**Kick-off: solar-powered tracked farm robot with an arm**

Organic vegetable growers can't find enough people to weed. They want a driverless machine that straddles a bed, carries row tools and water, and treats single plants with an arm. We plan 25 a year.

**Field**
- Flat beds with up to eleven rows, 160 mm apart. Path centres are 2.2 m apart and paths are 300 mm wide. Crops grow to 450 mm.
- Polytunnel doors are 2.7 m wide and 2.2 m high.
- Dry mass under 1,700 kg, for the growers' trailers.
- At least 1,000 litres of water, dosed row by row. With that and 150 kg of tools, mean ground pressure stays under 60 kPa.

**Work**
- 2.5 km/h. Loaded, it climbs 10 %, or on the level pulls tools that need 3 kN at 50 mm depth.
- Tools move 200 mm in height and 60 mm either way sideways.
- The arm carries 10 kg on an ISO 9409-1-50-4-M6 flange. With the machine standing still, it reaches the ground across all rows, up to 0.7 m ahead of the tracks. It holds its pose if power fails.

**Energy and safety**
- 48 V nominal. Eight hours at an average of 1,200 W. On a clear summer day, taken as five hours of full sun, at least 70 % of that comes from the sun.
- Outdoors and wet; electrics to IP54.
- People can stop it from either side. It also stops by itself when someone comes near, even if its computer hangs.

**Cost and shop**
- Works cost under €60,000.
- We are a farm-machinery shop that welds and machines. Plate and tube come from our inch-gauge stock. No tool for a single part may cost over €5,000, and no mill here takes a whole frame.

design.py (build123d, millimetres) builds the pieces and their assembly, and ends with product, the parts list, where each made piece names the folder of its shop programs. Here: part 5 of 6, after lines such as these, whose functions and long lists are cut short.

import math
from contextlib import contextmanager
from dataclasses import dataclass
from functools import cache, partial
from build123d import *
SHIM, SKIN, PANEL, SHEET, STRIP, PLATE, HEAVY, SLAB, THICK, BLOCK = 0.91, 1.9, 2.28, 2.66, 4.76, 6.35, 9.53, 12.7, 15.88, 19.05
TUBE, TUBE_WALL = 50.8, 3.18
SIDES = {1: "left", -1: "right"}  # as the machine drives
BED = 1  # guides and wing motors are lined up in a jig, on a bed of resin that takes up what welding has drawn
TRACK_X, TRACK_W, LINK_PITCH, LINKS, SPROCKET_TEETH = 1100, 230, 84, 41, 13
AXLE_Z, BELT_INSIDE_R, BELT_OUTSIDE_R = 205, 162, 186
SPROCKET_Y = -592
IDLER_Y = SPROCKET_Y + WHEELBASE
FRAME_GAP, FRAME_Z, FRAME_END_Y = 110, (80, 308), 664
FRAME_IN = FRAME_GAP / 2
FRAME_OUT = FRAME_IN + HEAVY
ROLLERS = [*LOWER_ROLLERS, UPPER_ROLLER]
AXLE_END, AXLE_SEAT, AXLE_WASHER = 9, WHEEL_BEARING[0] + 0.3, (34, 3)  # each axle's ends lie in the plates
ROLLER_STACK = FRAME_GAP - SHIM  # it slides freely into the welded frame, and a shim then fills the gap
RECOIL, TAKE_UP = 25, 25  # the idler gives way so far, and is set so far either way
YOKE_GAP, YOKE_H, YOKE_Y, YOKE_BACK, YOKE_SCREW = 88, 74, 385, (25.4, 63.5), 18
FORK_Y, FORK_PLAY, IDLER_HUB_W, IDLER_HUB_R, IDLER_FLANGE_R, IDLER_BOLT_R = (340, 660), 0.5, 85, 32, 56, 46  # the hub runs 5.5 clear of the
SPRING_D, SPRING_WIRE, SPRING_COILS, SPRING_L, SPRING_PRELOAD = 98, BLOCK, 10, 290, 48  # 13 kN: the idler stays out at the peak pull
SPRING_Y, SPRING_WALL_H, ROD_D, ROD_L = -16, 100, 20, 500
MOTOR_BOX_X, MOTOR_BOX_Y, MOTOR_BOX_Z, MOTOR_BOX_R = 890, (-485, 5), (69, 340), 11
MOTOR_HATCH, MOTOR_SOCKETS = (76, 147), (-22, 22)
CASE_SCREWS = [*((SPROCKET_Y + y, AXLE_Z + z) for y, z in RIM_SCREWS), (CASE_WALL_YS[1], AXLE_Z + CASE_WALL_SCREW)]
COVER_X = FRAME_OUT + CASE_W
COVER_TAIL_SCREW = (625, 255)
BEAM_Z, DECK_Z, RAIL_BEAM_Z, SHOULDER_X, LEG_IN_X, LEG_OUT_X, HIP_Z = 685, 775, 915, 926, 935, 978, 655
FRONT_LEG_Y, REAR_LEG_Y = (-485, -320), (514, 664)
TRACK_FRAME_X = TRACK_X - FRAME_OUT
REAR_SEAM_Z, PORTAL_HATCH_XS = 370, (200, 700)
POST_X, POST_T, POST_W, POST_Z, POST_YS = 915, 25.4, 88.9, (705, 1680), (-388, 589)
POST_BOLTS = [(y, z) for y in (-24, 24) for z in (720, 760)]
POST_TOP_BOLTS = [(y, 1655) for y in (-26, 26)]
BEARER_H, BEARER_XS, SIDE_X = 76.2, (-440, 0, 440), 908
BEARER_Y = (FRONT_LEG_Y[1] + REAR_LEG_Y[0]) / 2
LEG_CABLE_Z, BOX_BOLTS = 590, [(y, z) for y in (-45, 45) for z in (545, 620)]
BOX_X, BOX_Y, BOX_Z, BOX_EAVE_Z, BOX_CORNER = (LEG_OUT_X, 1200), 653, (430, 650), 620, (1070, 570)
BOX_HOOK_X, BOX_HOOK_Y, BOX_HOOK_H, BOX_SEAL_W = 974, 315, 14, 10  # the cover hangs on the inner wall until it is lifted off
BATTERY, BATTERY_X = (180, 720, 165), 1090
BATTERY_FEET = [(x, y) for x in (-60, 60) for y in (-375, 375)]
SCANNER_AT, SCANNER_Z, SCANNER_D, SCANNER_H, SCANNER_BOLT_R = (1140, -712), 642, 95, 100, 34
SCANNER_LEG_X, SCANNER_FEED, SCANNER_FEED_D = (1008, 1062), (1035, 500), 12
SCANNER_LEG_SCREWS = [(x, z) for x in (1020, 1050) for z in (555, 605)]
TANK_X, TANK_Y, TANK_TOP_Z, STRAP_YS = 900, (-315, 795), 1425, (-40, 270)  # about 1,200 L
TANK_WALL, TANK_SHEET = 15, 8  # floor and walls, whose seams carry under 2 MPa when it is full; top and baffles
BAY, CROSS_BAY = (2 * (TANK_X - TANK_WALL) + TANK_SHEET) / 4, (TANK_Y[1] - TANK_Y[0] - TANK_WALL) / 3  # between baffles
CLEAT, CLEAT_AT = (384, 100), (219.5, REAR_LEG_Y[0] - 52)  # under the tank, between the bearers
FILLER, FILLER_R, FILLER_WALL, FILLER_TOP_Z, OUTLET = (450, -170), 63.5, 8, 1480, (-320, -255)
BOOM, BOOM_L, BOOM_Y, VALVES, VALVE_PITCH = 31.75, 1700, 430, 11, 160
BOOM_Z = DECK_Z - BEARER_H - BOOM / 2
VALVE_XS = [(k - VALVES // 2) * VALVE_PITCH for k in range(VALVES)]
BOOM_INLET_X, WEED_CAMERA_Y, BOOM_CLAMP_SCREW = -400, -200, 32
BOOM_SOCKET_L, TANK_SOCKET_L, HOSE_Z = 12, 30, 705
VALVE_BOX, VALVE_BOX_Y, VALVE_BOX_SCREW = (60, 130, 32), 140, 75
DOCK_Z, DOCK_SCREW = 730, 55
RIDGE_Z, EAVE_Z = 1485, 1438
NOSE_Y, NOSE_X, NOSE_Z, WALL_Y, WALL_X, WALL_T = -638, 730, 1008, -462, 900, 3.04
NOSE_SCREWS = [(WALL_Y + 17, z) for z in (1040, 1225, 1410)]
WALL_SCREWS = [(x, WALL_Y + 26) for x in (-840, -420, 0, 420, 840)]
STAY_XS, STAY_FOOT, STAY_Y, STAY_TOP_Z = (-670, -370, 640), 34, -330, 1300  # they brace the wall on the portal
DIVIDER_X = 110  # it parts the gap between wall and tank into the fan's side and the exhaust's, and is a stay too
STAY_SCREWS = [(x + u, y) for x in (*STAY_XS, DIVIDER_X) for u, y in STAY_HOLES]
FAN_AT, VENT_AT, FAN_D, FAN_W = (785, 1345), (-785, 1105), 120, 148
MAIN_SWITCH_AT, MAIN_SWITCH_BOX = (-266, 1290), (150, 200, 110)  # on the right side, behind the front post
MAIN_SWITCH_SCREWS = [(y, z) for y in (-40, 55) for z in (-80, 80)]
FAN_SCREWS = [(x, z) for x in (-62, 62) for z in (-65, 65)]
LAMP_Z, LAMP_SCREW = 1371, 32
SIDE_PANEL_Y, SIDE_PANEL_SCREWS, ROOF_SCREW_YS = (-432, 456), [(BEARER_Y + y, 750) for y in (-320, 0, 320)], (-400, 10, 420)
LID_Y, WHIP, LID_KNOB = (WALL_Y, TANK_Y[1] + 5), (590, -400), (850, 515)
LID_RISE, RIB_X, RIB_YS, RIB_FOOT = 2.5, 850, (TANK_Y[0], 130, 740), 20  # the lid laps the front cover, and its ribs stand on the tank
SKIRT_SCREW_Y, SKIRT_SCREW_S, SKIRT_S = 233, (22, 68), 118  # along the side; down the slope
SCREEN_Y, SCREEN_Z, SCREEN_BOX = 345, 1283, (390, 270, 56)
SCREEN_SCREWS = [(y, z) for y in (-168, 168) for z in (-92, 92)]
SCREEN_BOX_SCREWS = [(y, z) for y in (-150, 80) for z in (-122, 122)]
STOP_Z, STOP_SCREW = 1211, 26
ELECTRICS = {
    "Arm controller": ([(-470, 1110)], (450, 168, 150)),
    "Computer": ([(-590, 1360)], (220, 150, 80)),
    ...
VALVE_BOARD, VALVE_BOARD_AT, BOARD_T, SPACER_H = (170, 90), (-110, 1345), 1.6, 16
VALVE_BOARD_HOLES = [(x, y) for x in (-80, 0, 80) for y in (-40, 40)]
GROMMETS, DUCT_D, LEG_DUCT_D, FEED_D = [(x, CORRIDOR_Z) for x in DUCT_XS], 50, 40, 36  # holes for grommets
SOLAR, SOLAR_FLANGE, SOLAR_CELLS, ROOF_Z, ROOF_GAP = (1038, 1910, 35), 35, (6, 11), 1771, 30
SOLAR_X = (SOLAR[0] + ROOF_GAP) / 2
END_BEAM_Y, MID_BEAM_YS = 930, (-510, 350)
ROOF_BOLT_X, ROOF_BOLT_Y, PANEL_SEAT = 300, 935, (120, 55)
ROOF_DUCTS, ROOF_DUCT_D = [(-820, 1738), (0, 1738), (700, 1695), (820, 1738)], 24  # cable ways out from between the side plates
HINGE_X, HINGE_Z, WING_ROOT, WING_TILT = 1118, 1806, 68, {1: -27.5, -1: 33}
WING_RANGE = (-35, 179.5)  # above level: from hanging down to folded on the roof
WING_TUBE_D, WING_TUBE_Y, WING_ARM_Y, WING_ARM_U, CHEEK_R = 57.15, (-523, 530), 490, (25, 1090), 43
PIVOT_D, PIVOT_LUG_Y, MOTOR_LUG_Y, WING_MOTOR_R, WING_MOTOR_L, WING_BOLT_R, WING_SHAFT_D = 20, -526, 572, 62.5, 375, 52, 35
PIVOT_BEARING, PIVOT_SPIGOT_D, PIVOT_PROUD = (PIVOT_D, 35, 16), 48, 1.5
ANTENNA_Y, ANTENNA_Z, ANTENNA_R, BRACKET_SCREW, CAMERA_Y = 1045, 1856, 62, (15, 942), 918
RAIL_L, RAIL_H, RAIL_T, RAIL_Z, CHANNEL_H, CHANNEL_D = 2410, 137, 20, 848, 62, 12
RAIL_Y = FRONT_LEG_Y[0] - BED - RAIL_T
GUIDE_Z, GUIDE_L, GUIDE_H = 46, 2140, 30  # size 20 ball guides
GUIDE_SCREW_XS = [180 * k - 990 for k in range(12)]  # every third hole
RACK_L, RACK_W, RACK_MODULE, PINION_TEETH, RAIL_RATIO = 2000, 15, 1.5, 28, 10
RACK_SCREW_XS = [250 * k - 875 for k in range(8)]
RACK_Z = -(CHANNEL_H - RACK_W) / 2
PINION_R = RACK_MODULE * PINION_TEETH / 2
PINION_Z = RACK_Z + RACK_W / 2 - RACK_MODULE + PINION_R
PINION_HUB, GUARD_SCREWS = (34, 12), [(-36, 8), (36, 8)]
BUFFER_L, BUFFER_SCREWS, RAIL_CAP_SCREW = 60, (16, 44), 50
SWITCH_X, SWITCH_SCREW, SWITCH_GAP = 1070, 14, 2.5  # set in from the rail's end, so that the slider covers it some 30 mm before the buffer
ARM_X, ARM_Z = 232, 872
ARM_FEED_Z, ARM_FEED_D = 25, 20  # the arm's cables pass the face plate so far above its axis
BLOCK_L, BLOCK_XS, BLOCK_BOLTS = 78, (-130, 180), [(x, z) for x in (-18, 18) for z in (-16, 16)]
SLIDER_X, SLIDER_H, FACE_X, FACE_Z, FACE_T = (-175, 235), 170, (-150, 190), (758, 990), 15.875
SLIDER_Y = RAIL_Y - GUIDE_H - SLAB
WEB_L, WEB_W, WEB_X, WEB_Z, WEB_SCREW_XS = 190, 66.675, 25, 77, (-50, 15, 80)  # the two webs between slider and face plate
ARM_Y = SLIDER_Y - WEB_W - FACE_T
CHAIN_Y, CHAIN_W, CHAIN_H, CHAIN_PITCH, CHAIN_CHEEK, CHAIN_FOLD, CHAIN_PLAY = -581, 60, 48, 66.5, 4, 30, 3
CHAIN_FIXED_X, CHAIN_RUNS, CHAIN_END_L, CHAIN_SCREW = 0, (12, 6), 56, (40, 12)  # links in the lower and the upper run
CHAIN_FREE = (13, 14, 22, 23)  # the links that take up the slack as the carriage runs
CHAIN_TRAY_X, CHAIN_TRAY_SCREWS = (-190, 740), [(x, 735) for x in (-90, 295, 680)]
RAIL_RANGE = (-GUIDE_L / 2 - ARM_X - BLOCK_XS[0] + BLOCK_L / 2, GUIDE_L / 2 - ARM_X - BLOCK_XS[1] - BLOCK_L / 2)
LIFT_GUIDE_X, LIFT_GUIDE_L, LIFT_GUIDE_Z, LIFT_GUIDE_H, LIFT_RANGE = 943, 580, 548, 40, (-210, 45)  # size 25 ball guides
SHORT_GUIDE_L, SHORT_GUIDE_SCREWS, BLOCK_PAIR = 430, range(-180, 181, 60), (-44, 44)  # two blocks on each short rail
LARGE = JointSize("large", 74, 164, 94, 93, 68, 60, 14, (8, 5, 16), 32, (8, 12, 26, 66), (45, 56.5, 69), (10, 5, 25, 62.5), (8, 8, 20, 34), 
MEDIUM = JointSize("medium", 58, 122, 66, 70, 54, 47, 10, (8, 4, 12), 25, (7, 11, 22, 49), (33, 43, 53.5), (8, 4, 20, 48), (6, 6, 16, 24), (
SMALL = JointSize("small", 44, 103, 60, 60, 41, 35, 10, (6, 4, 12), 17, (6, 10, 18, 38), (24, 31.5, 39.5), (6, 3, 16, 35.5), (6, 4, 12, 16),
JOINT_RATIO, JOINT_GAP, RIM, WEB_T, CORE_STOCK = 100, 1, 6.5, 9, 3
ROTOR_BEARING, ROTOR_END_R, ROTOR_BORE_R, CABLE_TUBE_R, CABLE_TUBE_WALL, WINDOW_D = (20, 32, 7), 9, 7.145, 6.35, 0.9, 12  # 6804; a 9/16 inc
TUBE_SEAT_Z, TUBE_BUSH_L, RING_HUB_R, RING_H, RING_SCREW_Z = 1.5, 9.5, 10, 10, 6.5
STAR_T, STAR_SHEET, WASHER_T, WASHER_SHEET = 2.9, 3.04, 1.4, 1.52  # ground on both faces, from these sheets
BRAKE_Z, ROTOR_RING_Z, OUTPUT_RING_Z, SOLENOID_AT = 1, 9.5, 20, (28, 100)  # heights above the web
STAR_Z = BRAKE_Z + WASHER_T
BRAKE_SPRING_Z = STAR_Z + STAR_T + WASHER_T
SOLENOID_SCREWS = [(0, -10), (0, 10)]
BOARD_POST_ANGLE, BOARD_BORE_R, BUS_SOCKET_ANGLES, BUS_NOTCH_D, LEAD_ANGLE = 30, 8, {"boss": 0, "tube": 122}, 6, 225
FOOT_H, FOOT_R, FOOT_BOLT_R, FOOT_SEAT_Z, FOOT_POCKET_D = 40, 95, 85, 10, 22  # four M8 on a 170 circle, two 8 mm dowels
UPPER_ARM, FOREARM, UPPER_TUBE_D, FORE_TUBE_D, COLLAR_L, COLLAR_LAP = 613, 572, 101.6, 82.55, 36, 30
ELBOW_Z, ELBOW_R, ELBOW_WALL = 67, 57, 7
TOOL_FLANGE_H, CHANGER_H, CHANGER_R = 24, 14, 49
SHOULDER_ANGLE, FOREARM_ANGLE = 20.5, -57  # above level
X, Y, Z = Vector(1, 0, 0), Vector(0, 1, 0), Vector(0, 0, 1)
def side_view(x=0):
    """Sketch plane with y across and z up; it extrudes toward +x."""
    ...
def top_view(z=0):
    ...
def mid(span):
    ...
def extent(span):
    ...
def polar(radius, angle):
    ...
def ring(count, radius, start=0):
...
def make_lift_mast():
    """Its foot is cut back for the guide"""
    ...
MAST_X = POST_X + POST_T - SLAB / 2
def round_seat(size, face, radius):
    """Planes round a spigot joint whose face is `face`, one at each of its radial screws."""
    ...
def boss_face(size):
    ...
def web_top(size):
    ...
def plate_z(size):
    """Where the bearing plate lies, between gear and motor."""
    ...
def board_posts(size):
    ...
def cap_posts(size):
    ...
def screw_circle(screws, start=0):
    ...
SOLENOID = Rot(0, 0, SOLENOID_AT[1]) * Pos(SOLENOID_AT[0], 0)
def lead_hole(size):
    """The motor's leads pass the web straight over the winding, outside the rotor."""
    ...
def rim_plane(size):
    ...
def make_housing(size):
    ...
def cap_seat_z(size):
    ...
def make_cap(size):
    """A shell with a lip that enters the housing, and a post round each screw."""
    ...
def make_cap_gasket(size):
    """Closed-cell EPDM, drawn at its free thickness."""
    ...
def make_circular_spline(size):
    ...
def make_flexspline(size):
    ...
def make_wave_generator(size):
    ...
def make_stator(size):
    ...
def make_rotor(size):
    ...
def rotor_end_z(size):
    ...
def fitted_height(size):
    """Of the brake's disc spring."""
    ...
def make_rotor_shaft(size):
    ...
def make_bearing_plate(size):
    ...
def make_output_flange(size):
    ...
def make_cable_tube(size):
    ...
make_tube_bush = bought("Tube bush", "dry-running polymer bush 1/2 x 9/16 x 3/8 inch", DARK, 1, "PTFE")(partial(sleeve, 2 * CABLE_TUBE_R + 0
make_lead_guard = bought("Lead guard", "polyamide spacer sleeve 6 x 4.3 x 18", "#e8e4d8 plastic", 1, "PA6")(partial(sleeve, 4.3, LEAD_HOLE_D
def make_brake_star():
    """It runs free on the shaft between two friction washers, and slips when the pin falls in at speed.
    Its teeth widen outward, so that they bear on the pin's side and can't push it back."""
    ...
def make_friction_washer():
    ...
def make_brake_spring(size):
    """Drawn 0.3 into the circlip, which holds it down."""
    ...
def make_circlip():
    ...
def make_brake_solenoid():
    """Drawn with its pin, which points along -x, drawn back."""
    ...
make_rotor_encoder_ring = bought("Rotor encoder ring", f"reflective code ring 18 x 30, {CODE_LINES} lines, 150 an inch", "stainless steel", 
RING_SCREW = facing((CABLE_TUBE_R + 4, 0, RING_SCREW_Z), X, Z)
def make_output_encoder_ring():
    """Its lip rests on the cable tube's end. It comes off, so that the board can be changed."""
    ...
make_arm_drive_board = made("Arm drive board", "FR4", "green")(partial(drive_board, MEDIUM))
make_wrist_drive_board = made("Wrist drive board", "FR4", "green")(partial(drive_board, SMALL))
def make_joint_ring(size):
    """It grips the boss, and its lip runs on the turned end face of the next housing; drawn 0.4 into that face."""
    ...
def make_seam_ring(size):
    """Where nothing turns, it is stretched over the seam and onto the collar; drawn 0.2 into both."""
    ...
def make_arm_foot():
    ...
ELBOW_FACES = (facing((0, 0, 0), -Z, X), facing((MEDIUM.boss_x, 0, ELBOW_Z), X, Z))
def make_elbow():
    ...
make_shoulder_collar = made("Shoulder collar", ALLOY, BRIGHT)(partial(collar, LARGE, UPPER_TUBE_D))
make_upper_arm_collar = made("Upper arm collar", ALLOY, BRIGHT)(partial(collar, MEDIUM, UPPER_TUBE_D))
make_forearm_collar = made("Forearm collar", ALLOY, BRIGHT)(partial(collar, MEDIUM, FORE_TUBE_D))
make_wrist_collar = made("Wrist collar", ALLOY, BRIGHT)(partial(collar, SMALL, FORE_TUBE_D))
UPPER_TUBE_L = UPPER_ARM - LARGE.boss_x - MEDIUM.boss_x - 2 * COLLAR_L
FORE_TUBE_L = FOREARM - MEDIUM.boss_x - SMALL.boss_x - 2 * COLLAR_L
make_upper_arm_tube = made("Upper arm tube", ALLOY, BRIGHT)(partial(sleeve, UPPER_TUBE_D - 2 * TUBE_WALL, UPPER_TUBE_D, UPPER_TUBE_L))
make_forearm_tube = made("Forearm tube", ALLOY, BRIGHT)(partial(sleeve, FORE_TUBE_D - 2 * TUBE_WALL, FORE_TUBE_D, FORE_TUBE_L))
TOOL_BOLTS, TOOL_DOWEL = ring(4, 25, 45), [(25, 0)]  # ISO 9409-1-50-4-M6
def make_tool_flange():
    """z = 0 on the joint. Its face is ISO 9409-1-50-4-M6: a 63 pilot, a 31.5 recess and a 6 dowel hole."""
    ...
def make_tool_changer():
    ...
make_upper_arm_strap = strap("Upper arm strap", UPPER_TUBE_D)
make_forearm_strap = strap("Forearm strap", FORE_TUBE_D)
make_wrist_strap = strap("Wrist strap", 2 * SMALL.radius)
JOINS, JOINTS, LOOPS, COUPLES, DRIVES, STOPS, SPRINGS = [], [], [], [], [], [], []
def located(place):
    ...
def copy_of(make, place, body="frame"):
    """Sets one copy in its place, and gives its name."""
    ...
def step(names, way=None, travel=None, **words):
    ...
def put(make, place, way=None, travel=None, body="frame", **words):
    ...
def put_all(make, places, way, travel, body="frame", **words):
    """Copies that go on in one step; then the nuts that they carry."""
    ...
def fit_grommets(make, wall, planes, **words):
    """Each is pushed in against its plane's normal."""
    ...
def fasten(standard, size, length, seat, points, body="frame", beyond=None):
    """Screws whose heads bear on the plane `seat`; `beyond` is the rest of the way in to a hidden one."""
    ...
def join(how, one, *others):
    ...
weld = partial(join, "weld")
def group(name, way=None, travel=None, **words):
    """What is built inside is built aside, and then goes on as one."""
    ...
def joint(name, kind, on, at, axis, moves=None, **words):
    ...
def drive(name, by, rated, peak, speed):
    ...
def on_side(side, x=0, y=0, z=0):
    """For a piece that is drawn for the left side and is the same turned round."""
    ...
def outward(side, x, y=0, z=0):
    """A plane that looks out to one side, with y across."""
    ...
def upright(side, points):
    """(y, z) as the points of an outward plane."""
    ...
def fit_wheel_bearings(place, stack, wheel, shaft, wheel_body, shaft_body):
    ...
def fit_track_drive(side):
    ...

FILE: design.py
def fit_idler(side, spring_wall):
    """The rod is fast in the yoke. The front two of its three nuts hold the spring's preload between them, and turned alike they set the track's tension."""
    name, x, nut_h = SIDES[side], side * TRACK_X, LOCK_NUT[ROD_D][1]
    yoke, wheel_body, place = f"{name} yoke", f"{name} idler", outward(side, TRACK_X, IDLER_Y, AXLE_Z).location
    seat_y, rod_y = SPRING_Y + SPRING_L, YOKE_Y + YOKE_BACK[0]
    with group(f"{name} recoil spring on its seat", -Z, 200):
        seat = put(make_spring_seat, rearward(seat_y, x, AXLE_Z), body=yoke)
        stop = put(make_recoil_stop, forward(seat_y, x, AXLE_Z), -Y, 20, yoke)
        spring = put(make_recoil_spring, rearward(SPRING_Y, x, AXLE_Z), -Y, SPRING_L)
    weld(seat, stop)

    def fit_leg(way):
        face = outward(way, way * x + YOKE_GAP / 2, IDLER_Y, AXLE_Z)
        put(make_yoke_leg, face, X * way, 20, yoke)
        fasten(SUNK, 10, 35, face.offset(HEAVY), YOKE_SCREWS, yoke)

    with group(f"{name} idler in its yoke", Y, FRAME_END_Y + ROD_L - rod_y + 10):
        put(make_yoke_back, Pos(x, YOKE_Y + YOKE_BACK[0] / 2, AXLE_Z), body=yoke)
        put(make_tension_rod, rearward(rod_y, x, AXLE_Z), -Y, 30, yoke)
        for y in (YOKE_Y, seat_y + SLAB + nut_h):  # one locks the rod, one bears on the spring's seat
            put(make_rod_nut, forward(y, x, AXLE_Z), -Y, ROD_L, yoke)
        fit_leg(-side)
        with group(f"{name} idler wheel", X * side, 60):
            wheel = put(make_idler_wheel, place, body=wheel_body)
            hub = put(make_idler_hub, place, X * side, 60, wheel_body)
            fasten(CAP, 8, 25, place * Pos(0, 0, BLOCK / 2 + 10), ring(6, IDLER_BOLT_R), wheel_body)
            fit_wheel_bearings(place, YOKE_GAP, hub, put(make_idler_axle, place, X * side, 100, yoke), wheel_body, yoke)
        fit_leg(side)
    nut = put(lock_nut(ROD_D), forward(SPRING_Y - BLOCK, x, AXLE_Z), body=yoke, path=[Y * -60, Z * -200])  # draws the spring up
    joint(yoke, "slide", "frame", place.position, -Y, range=[0, RECOIL])
    joint(wheel_body, "hinge", yoke, place.position, X)
    SPRINGS.append({"copy": spring, "from": ["frame", [x, SPRING_Y, AXLE_Z]], "to": [yoke, [x, seat_y, AXLE_Z]]})
    STOPS.extend([{"joint": yoke, "at": 0, "between": [nut, spring_wall]}, {"joint": yoke, "at": RECOIL, "between": [stop, spring_wall]}])
    return wheel


def fit_roller(side, body, y, z):
    place, way = outward(side, TRACK_X + SHIM / 2, y, z).location, Z if z > AXLE_Z else -Z
    with group(f"{body} on its axle", way, 130):
        roller = put(make_track_roller, place, body=body)
        fit_wheel_bearings(place, ROLLER_STACK, roller, put(make_roller_axle, place, X * side, 130), body, "frame")
    put(make_axle_shim, facing((side * (TRACK_X - FRAME_IN), y, z), X * side, -way), way, 45)
    put(make_axle_washer, outward(side, TRACK_X + FRAME_OUT, y, z), X * side, 10)
    by_hatch = [X * side * (MOTOR_BOX_X + MOTOR_HATCH[0] - TRACK_FRAME_X), Z * (MOTOR_HATCH[1] - z), Y * (MOTOR_BOX_Y[1] + 30 - y)]
    put(make_axle_washer, outward(-side, -TRACK_FRAME_X, y, z), path=by_hatch if y < MOTOR_BOX_Y[1] else by_hatch[:1])
    joint(body, "hinge", "frame", place.position, X)


def fit_track(side, frame):
    name = SIDES[side]
    idler = fit_idler(side, frame[3])
    for k, place in enumerate(ROLLERS, 1):
        fit_roller(side, f"{name} roller {k}", *place)
    for way in SIDES:
        fasten(CAP, 10, 25, facing((side * TRACK_X + way * (FRAME_OUT + AXLE_WASHER[1]), 0, 0), X * way, Y), upright(way, ROLLERS), beyond=X * 150 * way)
    sprocket = fit_track_drive(side)
    track = put(make_rubber_track, Pos(side * TRACK_X, SPROCKET_Y, AXLE_Z), in_place="wound")  # levered on with the idler drawn in
    COUPLES.append({"follows": f"{name} idler", "drive": f"{name} track", "between": [idler, sprocket], "belt": track})
    put(make_left_track_cover if side > 0 else make_right_track_cover, Pos(side * (TRACK_X + COVER_X), 0, 0), X * side, 100)
    fasten(BUTTON, 6, 16, outward(side, TRACK_X + COVER_X + PANEL), upright(side, CASE_SCREWS))
    fasten(BUTTON, 6, 10, outward(side, TRACK_X + FRAME_OUT + PANEL), upright(side, [COVER_TAIL_SCREW]))
    return track


def fit_battery(side):
    floor_z = BOX_Z[0] + STRIP
    with group(f"{SIDES[side]} battery box", X * side, 300):
        walls = put(make_left_battery_box if side > 0 else make_right_battery_box, Pos())
        floor = put(make_battery_floor, on_side(side), -Z, 80)
        weld(walls, floor)
        for turn in (0, 180):
            sealer = put(make_corner_seal, on_side(side, 0, 0, mid(BOX_LIP_Z)) * Rot(turn, 0, 0), in_place="poured")
            join("glue", sealer, walls, floor)
        fit_grommets(make_battery_grommet, walls, [outward(side, BOX_X[0] + SHEET, mid(FRONT_LEG_Y), LEG_CABLE_Z)])
        fit_grommets(make_scanner_grommet, walls, [Plane(on_side(side) * forward(-BOX_Y, *SCANNER_FEED).location)])
        fit_grommets(make_box_vent, walls, [box_vent(side)])
    fasten(BUTTON, 8, 16, outward(side, BOX_X[0] + SHEET), upright(side, [p for leg in (FRONT_LEG_Y, REAR_LEG_Y) for p in shifted(BOX_BOLTS, mid(leg))]))
    put(make_battery, on_side(side, BATTERY_X, 0, floor_z), Z, 250)
    fasten(BUTTON, 8, 16, on_side(side, BATTERY_X, 0, floor_z + 4), BATTERY_FEET)
    with group(f"{SIDES[side]} battery cover with its seal", path=[Z * BOX_HOOK_H, X * 250 * side]):
        join("glue", put(make_battery_cover, on_side(side)), put(make_battery_seal, on_side(side), path=[Vector(-side, 0, -1), Z * -200]))
    put_all(make_cover_latch, [outward(side, BOX_X[1], *latch) for latch in LATCHES], X * side, 20)


def fit_scanner(side):
    turn = on_side(side)
    with group(f"{SIDES[side]} scanner on its bracket", -Y * side, 60):
        put(make_scanner_bracket, turn)
        put(make_safety_scanner, turn * Pos(*SCANNER_AT, SCANNER_Z), Z, 30)
        fasten(BUTTON, 5, 12, turn * facing((*SCANNER_AT, SCANNER_Z - STRIP), -Z, X).location, SCANNER_BOLTS)
    fasten(BUTTON, 6, 16, turn * forward(-BOX_Y - STRIP).location, SCANNER_LEG_SCREWS)


def close_hatches():
    """Once the cables are laid."""
    for side in SIDES:
        x, z = MOTOR_HATCH
        for plane in (rearward(MOTOR_BOX_Y[1], side * (MOTOR_BOX_X + x), z), *(facing((side * u, mid(FRONT_LEG_Y), BEAM_Z), -Z, X) for u in PORTAL_HATCH_XS)):
            put(make_hatch, plane, plane.z_dir, 20)
            fasten(BUTTON, 6, 10, plane.offset(SKIN), HATCH_SCREWS)


def fit_water():
    with group("boom", -Z, 100):
        boom = put(make_boom, Pos(0, BOOM_Y, BOOM_Z))
        for side in SIDES:
            weld(boom, put(make_boom_end, outward(side, BOOM_L / 2, BOOM_Y, BOOM_Z), X * side, 10))
        outlets, inlet = [forward(BOOM_Y - BOOM / 2, x, BOOM_Z) for x in VALVE_XS], forward(BOOM_Y - BOOM / 2, BOOM_INLET_X, BOOM_Z)
        weld(boom, *put_all(make_valve_socket, outlets, -Y, 10), put(make_inlet_socket, inlet, -Y, 10))
        put_all(make_water_valve, [outlet.offset(BOOM_SOCKET_L) for outlet in outlets], -Y, 15)
        tail = put(make_hose_tail, inlet.offset(BOOM_SOCKET_L), -Y, 15)
        join("clamp", tail, put(make_hose_clip, inlet.offset(BOOM_SOCKET_L + 18), -Y, 25))
    under = DECK_Z - BEARER_H
    for x in BEARER_XS[::2]:
        put(make_boom_clamp, Pos(x, BOOM_Y, under), -Z, 50)
        fasten(BUTTON, 8, 16, facing((x, BOOM_Y, under - SKIN), -Z, Y), [(y, 0) for y in span(2 * BOOM_CLAMP_SCREW)])
    put(make_weed_camera, Pos(0, WEED_CAMERA_Y, under), -Z, 15)
    put(make_valve_junction_box, facing((0, VALVE_BOX_Y, under), -Z, Y), -Z, 15)
    fasten(BUTTON, 5, 12, facing((0, VALVE_BOX_Y, under - 3), -Z, Y), [(y, 0) for y in span(2 * VALVE_BOX_SCREW)])
    with group("tank", Z, 300):  # hot-gas welded
        floor = put(make_tank_floor, Pos(0, 0, DECK_Z))
        cleats = put_all(make_tank_cleat, [Pos(side * CLEAT_AT[0], CLEAT_AT[1], DECK_Z) for side in SIDES], -Z, 20)
        outlet = put(make_tank_socket, facing((*OUTLET, DECK_Z), -Z), -Z, 20)
        baffles = put_all(make_tank_baffle, [Pos(k * BAY, mid(TANK_Y), 0) for k in (-1, 0, 1)], Z, 50)
        ties = put_all(make_tank_cross_baffle, [Pos((k - 1.5) * BAY, y, 0) * Rot(0, 0, 90) for y in span(CROSS_BAY, mid(TANK_Y)) for k in range(4)], Z, extent(TANK_INSIDE_Z))
        sides = put_all(make_tank_side, [Pos(side * (TANK_X - TANK_WALL / 2), 0, 0) for side in SIDES], Z, 50)
        ends = [put(make_tank_end, Pos(0, y - way * TANK_WALL / 2, 0), Y * way, 50) for y, way in zip(TANK_Y, (-1, 1))]
        top = put(make_tank_top, Pos(0, 0, TANK_TOP_Z), Z, 50)
        neck = put(make_filler_neck, Pos(*FILLER, TANK_TOP_Z), Z, 20)
    for wall in ends:
        weld(wall, *baffles, *sides)
    walls = [sides[1], *baffles, sides[0]]
    for k, tie in enumerate(ties):
        weld(tie, *walls[k % 4 : k % 4 + 2])
    weld(floor, *baffles, *ties, *sides, *ends, *cleats, outlet)
    weld(top, *sides, *ends, neck)
    for y in STRAP_YS:
        join("tie", put(make_tank_strap, Pos(0, y, 0), in_place="tied"), top)  # drawn tight by its ratchet
    cock, _ = step([copy_of(make, Pos(*OUTLET, COCK_Z)) for make in (make_stop_cock, make_stop_cock_handle)], -Z, 20)
    join("clamp", cock, put(make_hose_clip, rearward(OUTLET[1] + 40, OUTLET[0], HOSE_Z), Y, 25))


def fit_board(make, place, holes, body="frame"):
    """A board on its spacers, which stand on the plane `place`."""
    place = located(place)
    way = place.z_axis.direction
    put_all(make_board_spacer, [place * Pos(*hole) for hole in holes], way, 8, body)
    put(make, place * Pos(0, 0, SPACER_H), way, 40, body)
    fasten(BUTTON, 3, 6, place * Pos(0, 0, SPACER_H + BOARD_T), holes, body)

def fit_body():
    with group("electrics wall with its stays", Z, 50):
        wall = put(make_electrics_wall, Pos())
        weld(wall, *put_all(make_wall_stay, [Pos(x, 0, 0) for x in STAY_XS], Y, 30))
        divider = put(make_air_divider, Pos(DIVIDER_X, 0, 0), Y, 30)
        weld(wall, divider)
        join("glue", divider, put(make_divider_seal, Pos(DIVIDER_X, 0, 0), Y + Z, 20))
        join("glue", wall, put(make_bay_seal, Pos(), -Y, 10))
        for make, place in ((make_filter_fan, FAN_AT), (make_exhaust_filter, VENT_AT)):
            seat = rearward(WALL_Y + WALL_T, *place)
            put(make, seat, Y, 60)
            fasten(BUTTON, 4, 12, seat.offset(3), FAN_SCREWS)
    fasten(BUTTON, 6, 10, top_view(RAIL_BEAM_Z + WALL_T), WALL_SCREWS + STAY_SCREWS, beyond=Z * (RIDGE_Z - RAIL_BEAM_Z))
    fit_grommets(make_wall_grommet, wall, [forward(WALL_Y, *place) for place in GROMMETS])
    units = (make_arm_controller, make_computer, make_safety_controller, make_track_inverter, make_rail_servo_drive, make_solar_charger, make_converter, make_contactor, make_main_fuse, make_fuse_box, make_branch_fuse_box)
    for make in units:
        places, (width, height, _) = ELECTRICS[make.piece]
        put_all(make, [forward(WALL_Y, *place) for place in places], -Y, 30)
        fasten(BUTTON, 5, 12, forward(WALL_Y - 3), [p for place in places for p in shifted(unit_feet(width, height), *place)])
    fit_board(make_valve_board, forward(WALL_Y, *VALVE_BOARD_AT), VALVE_BOARD_HOLES)
    put(make_dock_contacts, rearward(REAR_LEG_Y[1], 0, DOCK_Z), Y, 30)
    fasten(BUTTON, 6, 12, rearward(REAR_LEG_Y[1] + 6, 0, DOCK_Z), [(x, 0) for x in span(2 * DOCK_SCREW)])
    with group("front cover", -Y, 250):
        cover = put(make_front_cover, Pos())
        weld(cover, put(make_front_cover_top, Pos(), Z, 20), put(make_front_cover_floor, Pos(0, 0, NOSE_Z), -Z, 20))
        for side in SIDES:
            put(make_marker_lamp, facet(side), facet(side).z_dir, 20)
            fasten(BUTTON, 4, 12, facet(side).offset(5), [(-LAMP_SCREW, 0), (LAMP_SCREW, 0)])
    screen = outward(1, SIDE_X + PANEL, SCREEN_Y, SCREEN_Z).location
    with group("left side panel with the screen", path=[Z * 50, X * 100]):
        put(make_screen_housing, screen)
        join("glue", *step([copy_of(make, screen * Pos(0, 0, SCREEN_BOX[2])) for make in (make_screen_bezel, make_screen_glass)], X, 50))
        fasten(BUTTON, 4, 8, screen * Pos(0, 0, SCREEN_BOX[2] - PANEL) * Rot(180, 0, 0), SCREEN_SCREWS)
        fit_grommets(make_screen_grommet, put(make_left_side_panel, Pos(), -X, 50), [facing((SIDE_X, SCREEN_Y, SCREEN_Z), -X)])
        fasten(BUTTON, 5, 12, screen * Pos(0, 0, -PANEL) * Rot(180, 0, 0), SCREEN_BOX_SCREWS)
    switch = outward(-1, SIDE_X + PANEL, *MAIN_SWITCH_AT).location
    with group("right side panel with the main switch", path=[Z * 50, X * -100]):
        put(make_right_side_panel, Pos())
        step([copy_of(make_main_switch, switch), copy_of(make_main_switch_handle, switch * Pos(0, 0, MAIN_SWITCH_BOX[2]))], -X, 20)
        fasten(BUTTON, 5, 12, switch * Pos(0, 0, -PANEL) * Rot(180, 0, 0), MAIN_SWITCH_SCREWS)
    for side in SIDES:
        fasten(BUTTON, 5, 12, outward(side, WALL_X + SKIN), upright(side, NOSE_SCREWS))
        fasten(BUTTON, 5, 12, outward(side, SIDE_X + PANEL), upright(side, SIDE_PANEL_SCREWS))
        put(make_skirt, on_side(side, 0, BEARER_Y), slope(side).z_dir, 100)
        fasten(BUTTON, 6, 16, slope(side, BEARER_Y), [(y, -down) for y in (-SKIRT_SCREW_Y, SKIRT_SCREW_Y) for down in SKIRT_SCREW_S])
    with group("lid with its ribs", Z, 100):
        weld(put(make_body_lid, Pos()), *put_all(make_lid_rib, [Pos(0, y, 0) for y in RIB_YS], -Z, 20))
    for side in SIDES:
        fasten(BUTTON, 5, 12, lid_plane(side * LID_SCREW_X, 0), [(y, 0) for y in ROOF_SCREW_YS])
    for make, place in ((make_whip_antenna, WHIP), *((make_lid_knob, knob) for knob in LID_KNOBS)):
        put(make, lid_plane(*place), lid_plane(*place).z_dir, 15)
    step([copy_of(make, Pos(*FILLER, FILLER_TOP_Z)) for make in (make_filler_cap, make_filler_seal)], Z, 30)


def fit_rail():
    join("glue", "Front portal face-1", put(make_rail_bed, forward(FRONT_LEG_Y[0], 0, RAIL_Z), in_place="poured"))
    put(make_rail_profile, Pos(0, RAIL_Y, RAIL_Z), -Y, 50)
    face = forward(RAIL_Y, 0, RAIL_Z).location
    fasten(SUNK, 8, 35, face, RAIL_SCREWS)
    put_all(make_guide_rail, [face * Pos(0, z) for z in (-GUIDE_Z, GUIDE_Z)], -Y, 30)
    fasten(CAP, 5, 20, face * Pos(0, 0, 9), [(x, z) for x in GUIDE_SCREW_XS for z in (-GUIDE_Z, GUIDE_Z)])
    rack = put(make_rack, face * Pos(0, RACK_Z, -CHANNEL_D), -Y, 30)
    fasten(CAP, 4, 16, face * Pos(0, RACK_Z, RACK_W - 5 - CHANNEL_D), [(x, 0) for x in RACK_SCREW_XS])
    put(make_chain_tray, Pos(), -Y, 120)
    fasten(BUTTON, 6, 10, forward(FRONT_LEG_Y[0] - SHEET), CHAIN_TRAY_SCREWS)
    slider, plate = forward(SLIDER_Y, ARM_X, RAIL_Z).location, forward(ARM_Y, ARM_X, ARM_Z).location
    back, motor_at = slider * Pos(0, 0, -SLAB) * Rot(180, 0, 0), rearward(SLIDER_Y, ARM_X, RAIL_Z + PINION_Z).location
    key_down = motor_at * Rot(0, 0, 90)
    with group("carriage", X, RAIL_L / 2):
        put(make_slider_plate, slider, body="carriage")
        blocks = put_all(make_guide_block, [face * Pos(ARM_X + x, z) for x, z in SLIDER_BLOCKS], Y, 30, "carriage")
        fasten(SUNK, 5, 18, slider, [p for place in SLIDER_BLOCKS for p in shifted(BLOCK_BOLTS, *place)], "carriage")
        by = step([copy_of(make_rail_motor, motor_at, "carriage"), copy_of(make_rail_motor_shaft, key_down, "pinion")], -Y, 70)
        fasten(CAP, 5, 20, back, shifted(GEARHEAD_BOLTS, 0, -PINION_Z), "carriage")
        put(make_pinion_guard, back, Y, 50, "carriage")
        fasten(CAP, 4, 16, back * Pos(0, 0, 8), [(x, -z) for x, z in GUARD_SCREWS], "carriage", beyond=Y * 25)
        pinion = put(make_pinion, key_down * Pos(0, 0, PINION_START), Y, 35, "pinion")
        fasten(GRUB, 5, 6, key_down * Pos(0, 0, PINION_START) * PINION_SEAT.location, CENTRE, "pinion")
        put_all(make_carriage_web, [slider * Pos(WEB_X, z) for z in (WEB_Z, -WEB_Z)], -Y, 20, "carriage")
        fasten(CAP, 8, 30, back, WEB_SCREWS, "carriage")
        put(make_face_plate, plate, -Y, 20, "carriage")
        fasten(SUNK, 8, 30, plate, shifted(WEB_SCREWS, 0, RAIL_Z - ARM_Z), "carriage")
        join("press", "Face plate-1", *put_all(make_foot_dowel, [plate * Pos(*place, -FACE_T + 1) for place in FOOT_DOWELS], -Y, 30, "carriage"))
        join("snap", "Face plate-1", put(make_arm_grommet, plate * Pos(0, ARM_FEED_Z), -Y, 25, "carriage"))
        put(make_chain_foot, Pos(ARM_X, 0, WEB_TOP_Z), Z, 70, "carriage")
        fasten(BUTTON, 6, 16, Pos(ARM_X + WEB_X, SLIDER_Y - WEB_W / 2, WEB_TOP_Z + SHEET), [(x, 0) for x in CHAIN_FOOT_SCREWS], "carriage")
    buffers = put_all(make_end_buffer, [face * Pos(side * GUIDE_L / 2, GUIDE_Z) * Rot(0, 0, 90 - 90 * side) for side in SIDES], -Y, 30)
    fasten(BUTTON, 5, 16, face * Pos(0, 0, 8), BUFFER_HOLES)
    put_all(make_limit_switch, [face * Pos(side * SWITCH_X, 0, -CHANNEL_D) for side in SIDES], -Y, 30)
    fasten(CAP, 5, 16, face * Pos(0, 0, 8 - CHANNEL_D), SWITCH_HOLES, beyond=Y * -25)
    for side in SIDES:
        end = facing((side * RAIL_L / 2, RAIL_Y + RAIL_T / 2, RAIL_Z), X * side, Z)
        put(make_rail_end_cap, end, X * side, 20)
        fasten(BUTTON, 5, 16, end.offset(PLATE), [(-RAIL_CAP_SCREW, 0), (RAIL_CAP_SCREW, 0)])
    put(make_chain_hood, Pos(0, 0, CHAIN_TRAY_Z), -Y, 60)
    fasten(BUTTON, 5, 12, top_view(CHAIN_TRAY_Z + SKIN), CHAIN_HOOD_SCREWS)
    joint("rail", "slide", "frame", [ARM_X, RAIL_Y, RAIL_Z], X, "carriage", range=RAIL_RANGE)
    joint("pinion", "hinge", "carriage", motor_at.position, Y)
    COUPLES.append({"follows": "pinion", "drive": "rail", "ratio": math.degrees(1 / PINION_R), "between": [pinion, rack], "unit": True})
    drive("rail", by, 540, 1500, 500)
    STOPS.extend({"joint": "rail", "at": at, "between": pair} for at, pair in zip(RAIL_RANGE, ([blocks[1], buffers[1]], [blocks[3], buffers[0]])))


def fit_chain():
    place, last = Pos(CHAIN_FIXED_X, CHAIN_Y, CHAIN_Z), "frame"
    put(make_chain_fixed_end, place, Z, 60)
    for k, fold in enumerate(chain_folds()[:-1], 1):
        place, body = place * Rot(0, -fold, 0), f"link {k}"
        put(make_chain_link, place, body=body, in_place="opened")
        joint(body, "hinge", last, place.position, -Y, range=[-fold - CHAIN_PLAY * (k > 1), CHAIN_FOLD - fold + CHAIN_PLAY], limp=True)
        place, last = place * Pos(CHAIN_PITCH, 0), body
    put(make_chain_moving_end, place, Z, 60, "carriage")
    LOOPS.append({"between": [last, "carriage"], "at": place.position, "axis": Y})
    fasten(BUTTON, 5, 12, top_view(CHAIN_TRAY_Z + 4), chain_screws(CHAIN_FIXED_X))
    fasten(BUTTON, 5, 12, top_view(WEB_TOP_Z + SHEET + 4), chain_screws(CHAIN_MOVING_X), "carriage")


def rail_at(links):
    """The carriage where the chain has rolled so many links, with the folds of the links that have entered or left its bend."""
    folds = enumerate(zip(chain_folds(links)[:-1], chain_folds()), 1)
    return {"rail": -2 * links * CHAIN_PITCH, **{f"link {k}": now - drawn for k, (now, drawn) in folds if k not in CHAIN_FREE}}


def reach(angle):
    """A link's direction, so far above level."""
    return Vector(0, *polar(-1, -angle))


def next_joint(last, size, boss_way):
    """The joint whose output is spigoted into the side boss of the last."""
    return facing(last.from_local_coords((size.boss_x, 0, size.boss_z)), last.x_dir, boss_way)


def on_boss(face_centre, size, axis, boss_way):
    """The joint whose side boss has its face at that point."""
    return facing(face_centre - boss_way * size.boss_x - axis * size.boss_z, axis, boss_way)


UPPER_WAY, FORE_WAY = reach(SHOULDER_ANGLE), reach(FOREARM_ANGLE)
FOOT = forward(ARM_Y, ARM_X, ARM_Z)
J1 = facing(FOOT.origin - Y * FOOT_H, -Y, -X)
J2 = next_joint(J1, LARGE, UPPER_WAY)
SHOULDER_COLLAR = facing(J2.from_local_coords((LARGE.boss_x, 0, LARGE.boss_z)), UPPER_WAY, X)
J3 = on_boss(SHOULDER_COLLAR.origin + UPPER_WAY * (UPPER_TUBE_L + 2 * COLLAR_L), MEDIUM, -X, -UPPER_WAY)
ELBOW = facing(J3.origin, X, FORE_WAY)
FOREARM_COLLAR = facing(ELBOW.from_local_coords((MEDIUM.boss_x, 0, ELBOW_Z)), FORE_WAY, X)
J4 = on_boss(FOREARM_COLLAR.origin + FORE_WAY * (FORE_TUBE_L + 2 * COLLAR_L), SMALL, X, -FORE_WAY)
J5 = on_boss(J4.origin, SMALL, -Y, X)
J6 = on_boss(J5.origin, SMALL, Z, -Y)
TOOL_POINT = J6.origin - Z * (TOOL_FLANGE_H + CHANGER_H)
ELBOW_BEND = SHOULDER_ANGLE - FOREARM_ANGLE
# name, size, place, the housing's body, the output's body, how the output's screws are clocked, range
ARM_JOINTS = [
    ("base", LARGE, J1, "shoulder", "carriage", X, (-360, 360)),
    ("shoulder", LARGE, J2, "upper arm", "shoulder", Y, (-360, 360)),
    ("elbow", MEDIUM, J3, "upper arm", "forearm", FORE_WAY, (ELBOW_BEND - 160, ELBOW_BEND + 160)),
    ("wrist 1", SMALL, J4, "forearm", "wrist 1", Y, (-360, 360)),
    ("wrist 2", SMALL, J5, "wrist 1", "wrist 2", Z, (-360, 360)),
    ("wrist 3", SMALL, J6, "wrist 2", "tool flange", X, (-360, 360)),
]
ARM_BODIES = ["carriage", "shoulder", "upper arm", "forearm", "wrist 1", "wrist 2", "tool flange"]


def fit_arm_joint(number, way):
    """Builds a joint on the bench and brings it from `way`."""
    name, size, plane, body, output_body, clocking, travel = ARM_JOINTS[number]
    place, output, axis = plane.location, facing(plane.origin, plane.z_dir, clocking).location, plane.z_dir
    rotor_body, web, deep = f"{name} rotor", place * Pos(0, 0, web_top(size)), size.length + 30
    from_front = Rot(180, 0, 0)

    def fit_bearing(z, side):
        return step([copy_of(make_6804_inner_ring, place * Pos(0, 0, z), rotor_body), copy_of(make_6804_outer_ring, place * Pos(0, 0, z), body)], axis * side, deep)

    with group(f"{name} joint", way, 40):  # each ring is pressed on its own face, and each inner ring is backed up through the bore behind it
        housing = put(make_housing[size], place, body=body)
        rear = fit_bearing(size.web_z, -1)
        guard = put(make_lead_guard, web * Pos(*lead_hole(size)), axis, 60, body)  # keeps the motor's leads off the star
        stator = put(make_stator[size], place, -axis, deep, body)
        with group(f"{name} rotor in its bearing plate", -axis, deep):
            plate = put(make_bearing_plate[size], place, body=body)
            front = fit_bearing(plate_z(size)[1] - ROTOR_BEARING[2], 1)
            with group(f"{name} rotor on its shaft", axis, 40):
                shaft = put(make_rotor_shaft[size], place, body=rotor_body)
                rotor = put(make_rotor[size], place, -axis, 70, rotor_body)
                bush = put(make_tube_bush, place * Pos(0, 0, rotor_end_z(size)), axis, 20, rotor_body)  # centres the cable tube's free end
            wave = put(make_wave_generator[size], place, -axis, 30, rotor_body)
        _, flexspline = step([copy_of(make_circular_spline[size], place, body), copy_of(make_flexspline[size], output, output_body)], -axis, deep)
        fasten(CAP, *size.gear_screws[1:3], place * Pos(0, 0, size.gear_z[1]) * from_front, screw_circle(size.gear_screws, 180 / size.gear_screws[0]), body)
        with group(f"{name} output", -axis, deep):
            flange = put(make_output_flange[size], output, body=output_body)
            tube = put(make_cable_tube[size], output * Pos(0, 0, TUBE_SEAT_Z), axis, 20, output_body)
        fasten(CAP, *size.output_screws[1:3], output * from_front, screw_circle(size.output_screws), output_body)
        put(make_friction_washer, web * Pos(0, 0, BRAKE_Z), axis, 50, rotor_body)
        star = put(make_brake_star, web * Pos(0, 0, STAR_Z), axis, 50, f"{name} brake star")
        washer = put(make_friction_washer, web * Pos(0, 0, STAR_Z + STAR_T), axis, 50, rotor_body)
        put(make_brake_spring[size], web * Pos(0, 0, BRAKE_SPRING_Z), axis, 50, rotor_body)
        put(make_circlip, web * Pos(0, 0, BRAKE_SPRING_Z + fitted_height(size)), body=rotor_body, in_place="opened")
        code_ring = put(make_rotor_encoder_ring, web * Pos(0, 0, ROTOR_RING_Z), axis, 50, rotor_body)
        put(make_brake_solenoid, web * SOLENOID, axis, 50, body)
        fasten(CAP, 3, 8, web * SOLENOID * Pos(0, 0, 3), SOLENOID_SCREWS, body)
        fit_board(make_wrist_drive_board if size is SMALL else make_arm_drive_board, web, board_posts(size), body)
        hub = web * Pos(0, 0, OUTPUT_RING_Z) * Rot(0, 0, LEAD_ANGLE)
        put(make_output_encoder_ring, hub, axis, 30, output_body)
        fasten(GRUB, 3, 4, hub * RING_SCREW.location, CENTRE, output_body)
        put(make_cap_gasket[size], place * rim_plane(size).location, axis, 30, body)
        put(make_cap[size], place, axis, 60, body)
        fasten(CAP, *size.cap_screws[1:3], place * Pos(0, 0, cap_seat_z(size)), cap_posts(size), body)
    join("glue", housing, stator, plate, guard)
    join("glue", shaft, rotor, code_ring)
    join("press", shaft, bush)
    join("glue", tube, flange)  # it sets with the tube in its bush
    join("press", shaft, front[0], rear[0], wave)  # the wave generator is 0.02 tight and has retaining compound, which bears ten times the motor's torque
    join("press", plate, front[1])
    join("press", housing, rear[1])
    on, moves = ARM_BODIES[number : number + 2]
    joint(name, "hinge", on, plane.origin, axis, moves, range=travel)
    joint(rotor_body, "hinge", body, plane.origin, axis)
    joint(f"{name} brake star", "hinge", rotor_body, plane.origin, axis, holds_by=[washer, star])
    COUPLES.append({"follows": rotor_body, "drive": name, "ratio": JOINT_RATIO * (1 if body == moves else -1), "between": [wave, flexspline], "unit": True})
    drive(name, [stator, rotor], *size.torque, size.speed)


def close_seat(size, face, body, turns=True):
    for plane in round_seat(size, face, size.boss_r):
        fasten(SUNK, *size.seat_screws[1:], plane, CENTRE, body, Z * math.copysign(150, plane.z_dir.Z) if body == "shoulder" else None)
    return put((make_joint_ring if turns else make_seam_ring)[size], face, body=body, in_place="opened")


def close_boss(number, turns):
    _, size, plane, body, *_ = ARM_JOINTS[number]
    ring_name = close_seat(size, Plane(plane.location * boss_face(size).location), body, turns)
    join("clamp", ring_name, f"{make_housing[size].piece}-{sum(other[1] is size for other in ARM_JOINTS[: number + 1])}")


UPPER_STRAPS = [facing(SHOULDER_COLLAR.origin + UPPER_WAY * along, UPPER_WAY, -X * 4 + reach(SHOULDER_ANGLE + 90)) for along in (92, 365)]
FORE_STRAPS = [facing(FOREARM_COLLAR.origin + FORE_WAY * along, FORE_WAY, reach(FOREARM_ANGLE + 90) * 2 - X) for along in (70, 345)]
WRIST_STRAP = facing(J6.origin + Z * 8, Z, -X * 3 - Y * 2)


def fit_link(name, start, tube, length, collars, make_strap, straps):
    way = start.z_dir
    with group(f"{name} tube", way, 30):  # bonded in a jig
        pipe = put(tube, start.offset(COLLAR_L), body=name)
        join("clamp", pipe, *put_all(make_strap, straps, way, length, name))
        ends = start, facing(start.origin + way * (length + 2 * COLLAR_L), -way, start.x_dir)
        join("glue", pipe, *(put(make, end, -end.z_dir, COLLAR_LAP + 5, name) for make, end in zip(collars, ends)))

def fit_arm():
    foot = put(make_arm_foot, FOOT, -Y, 30, "carriage")
    fasten(CAP, 8, 25, FOOT.offset(FOOT_SEAT_Z), FOOT_BOLTS, "carriage")
    fit_arm_joint(0, J1.z_dir)
    join("clamp", foot, close_seat(LARGE, FOOT.offset(FOOT_H), "carriage"))
    fit_arm_joint(1, J2.z_dir)
    close_boss(0, turns=True)
    fit_link("upper arm", SHOULDER_COLLAR, make_upper_arm_tube, UPPER_TUBE_L, (make_shoulder_collar, make_upper_arm_collar), make_upper_arm_strap, UPPER_STRAPS)
    close_boss(1, turns=False)
    fit_arm_joint(2, UPPER_WAY)
    close_boss(2, turns=False)
    elbow = put(make_elbow, ELBOW, X, 30, "forearm")
    join("clamp", elbow, close_seat(MEDIUM, Plane(ELBOW.location * ELBOW_FACES[0].location), "forearm"))
    fit_link("forearm", FOREARM_COLLAR, make_forearm_tube, FORE_TUBE_L, (make_forearm_collar, make_wrist_collar), make_forearm_strap, FORE_STRAPS)
    join("clamp", elbow, close_seat(MEDIUM, FOREARM_COLLAR, "forearm", turns=False))
    for number, way in ((3, FORE_WAY), (4, -X), (5, Y)):
        fit_arm_joint(number, way)
        close_boss(number, turns=number > 3)
    join("clamp", "Small housing-3", put(make_wrist_strap, WRIST_STRAP, -Z, 40, "wrist 2"))
    seat = facing(J6.origin, Z, X)
    flange = put(make_tool_flange, seat, -Z, 30, "tool flange")
    join("clamp", flange, close_seat(SMALL, seat, "tool flange"))
    changer = facing(J6.origin - Z * TOOL_FLANGE_H, -Z, X)
    join("press", flange, put(make_tool_dowel, changer.location * Pos(*TOOL_DOWEL[0], -7), -Z, 15, "tool flange"))
    put(make_tool_changer, changer, -Z, 20, "tool flange")
    fasten(BUTTON, 6, 16, changer.offset(CHANGER_H - 6.5), TOOL_BOLTS, "tool flange")


def solar_panel(place, way, body):
    parts = [copy_of(make_solar_panel_frame, place, body), copy_of(make_solar_cells, place, body), *(copy_of(make_junction_box, place * Pos(x, -25), body) for x in JUNCTION_XS)]
    join("glue", *step(parts, way, 60))


def wing_place(side):
    """On the wing's axis: x runs out along the wing and z stands on its glass."""
    return Pos(side * HINGE_X, 0, HINGE_Z) * Rot(0, -side * WING_TILT[side], 0) * Rot(0, 0, 90 - 90 * side)


def fit_wing(side, pivot_cap, motor_lug):
    body, place = f"{SIDES[side]} wing", wing_place(side)
    out, up = place.x_axis.direction, place.z_axis.direction
    on_axis = lambda y, way: facing((side * HINGE_X, y, HINGE_Z), Y * way, out)
    join("press", pivot_cap, put(make_pivot_bearing, on_axis(PIVOT_LUG_Y + PIVOT_PROUD, 1), Y, 30))
    with group(f"{body} frame", path=[Y * 24, out * 300]):
        tube = put(make_wing_tube, on_axis(WING_TUBE_Y[0], 1), body=body)
        weld(tube, put(make_wing_pivot, on_axis(WING_TUBE_Y[0], -1), -Y, 40, body), put(make_wing_hub, on_axis(WING_TUBE_Y[1], 1), Y, 60, body))
        for way in SIDES:
            at = lambda y: place * Pos(0, side * way * y)
            inner = put(make_wing_cheek, at(WING_ARM_Y - (TUBE + PLATE) / 2), Y * way, 120, body)
            arm = put(make_wing_arm, at(WING_ARM_Y) * Pos(0, 0, -SOLAR[2] - TUBE / 2), -up, 80, body)
            outer = put(make_wing_cheek, at(WING_ARM_Y + (TUBE + PLATE) / 2), Y * way, 60, body)
            weld(tube, inner, outer)  # steel to stainless, with 309L filler
            weld(arm, inner, outer, *put_all(make_beam_sleeve, [at(WING_ARM_Y) * Pos(u, 0, -SOLAR[2] - TUBE) for u in WING_BOLT_US], up, 60, body))
    motor_at = facing((side * HINGE_X, WING_MOTOR_Y, HINGE_Z), -Y, X)
    join("glue", motor_lug, put(make_wing_motor_bed, motor_at, in_place="poured"))  # it sets with the motor's shaft in the hub
    by = step([copy_of(make_wing_motor, motor_at), copy_of(make_wing_motor_shaft, on_axis(WING_MOTOR_Y, -1), body)], Y, 150)
    for way in (1, -1):
        fasten(CAP, 8, 25, motor_at.offset(SLAB + BED), [(u, v) for u, v in WING_BOLTS if way * v > 0], beyond=Z * 100 * way)
    panel = place * Pos(WING_MID_U, 0, -SOLAR[2])
    solar_panel(panel, up, body)
    fasten(BUTTON, 8, 65, place * Pos(0, 0, -SOLAR[2] - TUBE) * Rot(180, 0, 0), [(u, y) for u in WING_BOLT_US for y in (-WING_ARM_Y, WING_ARM_Y)], body)
    if side < 0:
        edge = panel * side_view(SOLAR[0] / 2).location
        put_all(make_wing_knuckle, [edge * Pos(y, 0) for y in (-WING_ARM_Y, WING_ARM_Y)], out, 20, body)
        fasten(BUTTON, 5, 16, edge * Pos(0, 0, STRIP), KNUCKLE_HOLES, body)
    joint(body, "hinge", "frame", [side * HINGE_X, 0, HINGE_Z], -Y * side, range=[end - WING_TILT[side] for end in WING_RANGE])
    drive(body, by, 450, 900, 5)


def fit_roof():
    for side in SIDES:
        for y in POST_YS:
            make = make_stop_button_post if side * y > 0 else make_roof_post
            with group(f"{SIDES[side]} {'rear' if y > 0 else 'front'} post", X * side, 100):
                post_name = put(make, on_side(side, POST_X + POST_T / 2, y))
                weld(post_name, *put_all(make_post_sleeve, [outward(side, POST_X, y + u, z) for u, z in POST_BOLTS + POST_TOP_BOLTS], X * side, 30))
                if y > 0:
                    weld(post_name, put(make_lift_mast, Pos(side * MAST_X, 0, 0), Y, 100))
                mouths = [facing((side * (POST_X + POST_T / 2), y, z), way, Y) for z, way in zip(POST_Z, (-Z, Z))]
                join("press", post_name, *(put(make_post_grommet, mouth, mouth.z_dir, 10) for mouth in mouths))
            fasten(BUTTON, 10, 40, outward(side, POST_X + POST_T), upright(side, shifted(POST_BOLTS, y)))
        stop = on_side(side, 0, POST_YS[side > 0]) * outward(1, POST_X + POST_T, 0, STOP_Z).location
        step([copy_of(make, stop) for make in (make_stop_button_box, make_emergency_stop_button)], X * side, 20)
        fasten(CAP, 4, 16, stop * Pos(0, 0, 6), STOP_SCREWS)
    beam_z, lugs = ROOF_Z - TUBE / 2, {}
    with group("roof frame", Z, 200):
        beams = put_all(make_roof_beam, [Pos(0, y, beam_z) for y in MID_BEAM_YS], Z, 60)
        for beam, y in zip(beams, MID_BEAM_YS):
            for end in SIDES:
                place = Pos(0, y + end * TUBE / 2, ROOF_Z) * on_side(end)
                seat, gusset = (put(make, place, Y * end, 20) for make in (make_panel_seat, make_seat_gusset))
                weld(gusset, beam, seat)
        plates = {side: [put(make_roof_side_plate, Pos(side * x, 0, 0), -Z, 80) for x in ROOF_SIDE_XS] for side in SIDES}
        beams += [put(make_roof_end_beam, on_side(end) * Pos(0, END_BEAM_Y, beam_z), Y * end, 20) for end in SIDES]
        for end, beam in zip(SIDES, beams[2:]):
            weld(beam, *put_all(make_beam_sleeve, [Pos(x, end * ROOF_BOLT_Y, BEAM_UNDER_Z) for x in ROOF_BOLT_XS], Z, 60))
        for side in SIDES:
            for plate in plates[side]:
                weld(plate, *beams)
            pivot_lug = put(make_pivot_lug, on_side(side, HINGE_X, PIVOT_LUG_Y - BLOCK / 2, HINGE_Z), X * side, 20)
            cap = put(make_pivot_cap, rearward(PIVOT_LUG_Y - BLOCK, side * HINGE_X, HINGE_Z), -Y, 30)
            tube = put(make_torque_tube, Pos(side * (MID_BEAM_L + TUBE) / 2, 0, beam_z), X * side, 120)
            motor_lug = put(make_motor_lug, on_side(side, HINGE_X, MOTOR_LUG_Y + SLAB / 2, HINGE_Z), X * side, 60)
            lugs[side] = cap, motor_lug
            weld(pivot_lug, cap)
            weld(plates[side][1], pivot_lug, tube, motor_lug)
            weld(tube, motor_lug, beams[1], beams[2])
    for side in SIDES:
        bolts = [p for y in POST_YS for p in shifted(POST_TOP_BOLTS, y)]
        put_all(make_post_shim, [outward(side, POST_X - SHIM, y, POST_TOP_BOLTS[0][1]) for y in POST_YS], -Z, 60)
        fasten(BUTTON, 8, 50, outward(side, POST_X + POST_T + STRIP), upright(side, bolts))
        put_all(lock_nut(8), [facing((side * ROOF_IN_X, y, z), -X * side) for y, z in bolts], -X * side, 20)
        fit_grommets(make_roof_grommet, plates[side][1], [outward(side, POST_X + POST_T + STRIP, *duct) for duct in ROOF_DUCTS[1:3]])
        fit_grommets(make_roof_grommet, plates[side][0], [facing((side * ROOF_IN_X, *ROOF_DUCTS[3 if side > 0 else 0]), -X * side)])
        solar_panel(on_side(side, SOLAR_X, 0, ROOF_Z), Z, "frame")
    for end in SIDES:
        turn = on_side(end)
        under = lambda z: turn * facing((0, 0, z), -Z, Y).location
        fasten(BUTTON, 8, 65, under(BEAM_UNDER_Z), [(ROOF_BOLT_Y, x) for x in ROOF_BOLT_XS])
        put(make_antenna_bracket, turn, Y * end, 120)
        fasten(BUTTON, 6, 16, under(BEAM_UNDER_Z - STRIP), [(BRACKET_SCREW[1], x) for x in (-BRACKET_SCREW[0], BRACKET_SCREW[0])])
        put(make_stereo_camera, turn * Pos(0, CAMERA_Y, BEAM_UNDER_Z - STRIP), -Z, 20)
        step([copy_of(make, turn * Pos(0, ANTENNA_Y, ANTENNA_Z)) for make in (make_antenna_base, make_antenna_dome)], Z, 20)
        put(make_antenna_bolt, under(ANTENNA_Z - STRIP) * Pos(ANTENNA_Y, 0), -Z, 22)
    for side in SIDES:
        fit_wing(side, *lugs[side])


def fit_short_guide(place, base):
    """A short rail on its bed, with its two blocks, which are slid on from the rail's inner end."""
    join("glue", base, put(make_guide_bed, place, body="lift", in_place="poured"))
    place = place.offset(BED)
    put(make_short_guide_rail, place, place.z_dir, 30, "lift")
    fasten(CAP, 5, 16, place.offset(9), [(x, 0) for x in SHORT_GUIDE_SCREWS], "lift", place.z_dir * 30)
    for along in BLOCK_PAIR[::-1]:
        put(make_guide_block, place.location * Pos(along, 0), -place.x_dir, (SHORT_GUIDE_L + BLOCK_L) / 2 + 5 + along, "tool bar")


def lift_guide_seat(side):
    return rearward(REAR_LEG_Y[1], side * LIFT_GUIDE_X, LIFT_GUIDE_Z, Z)
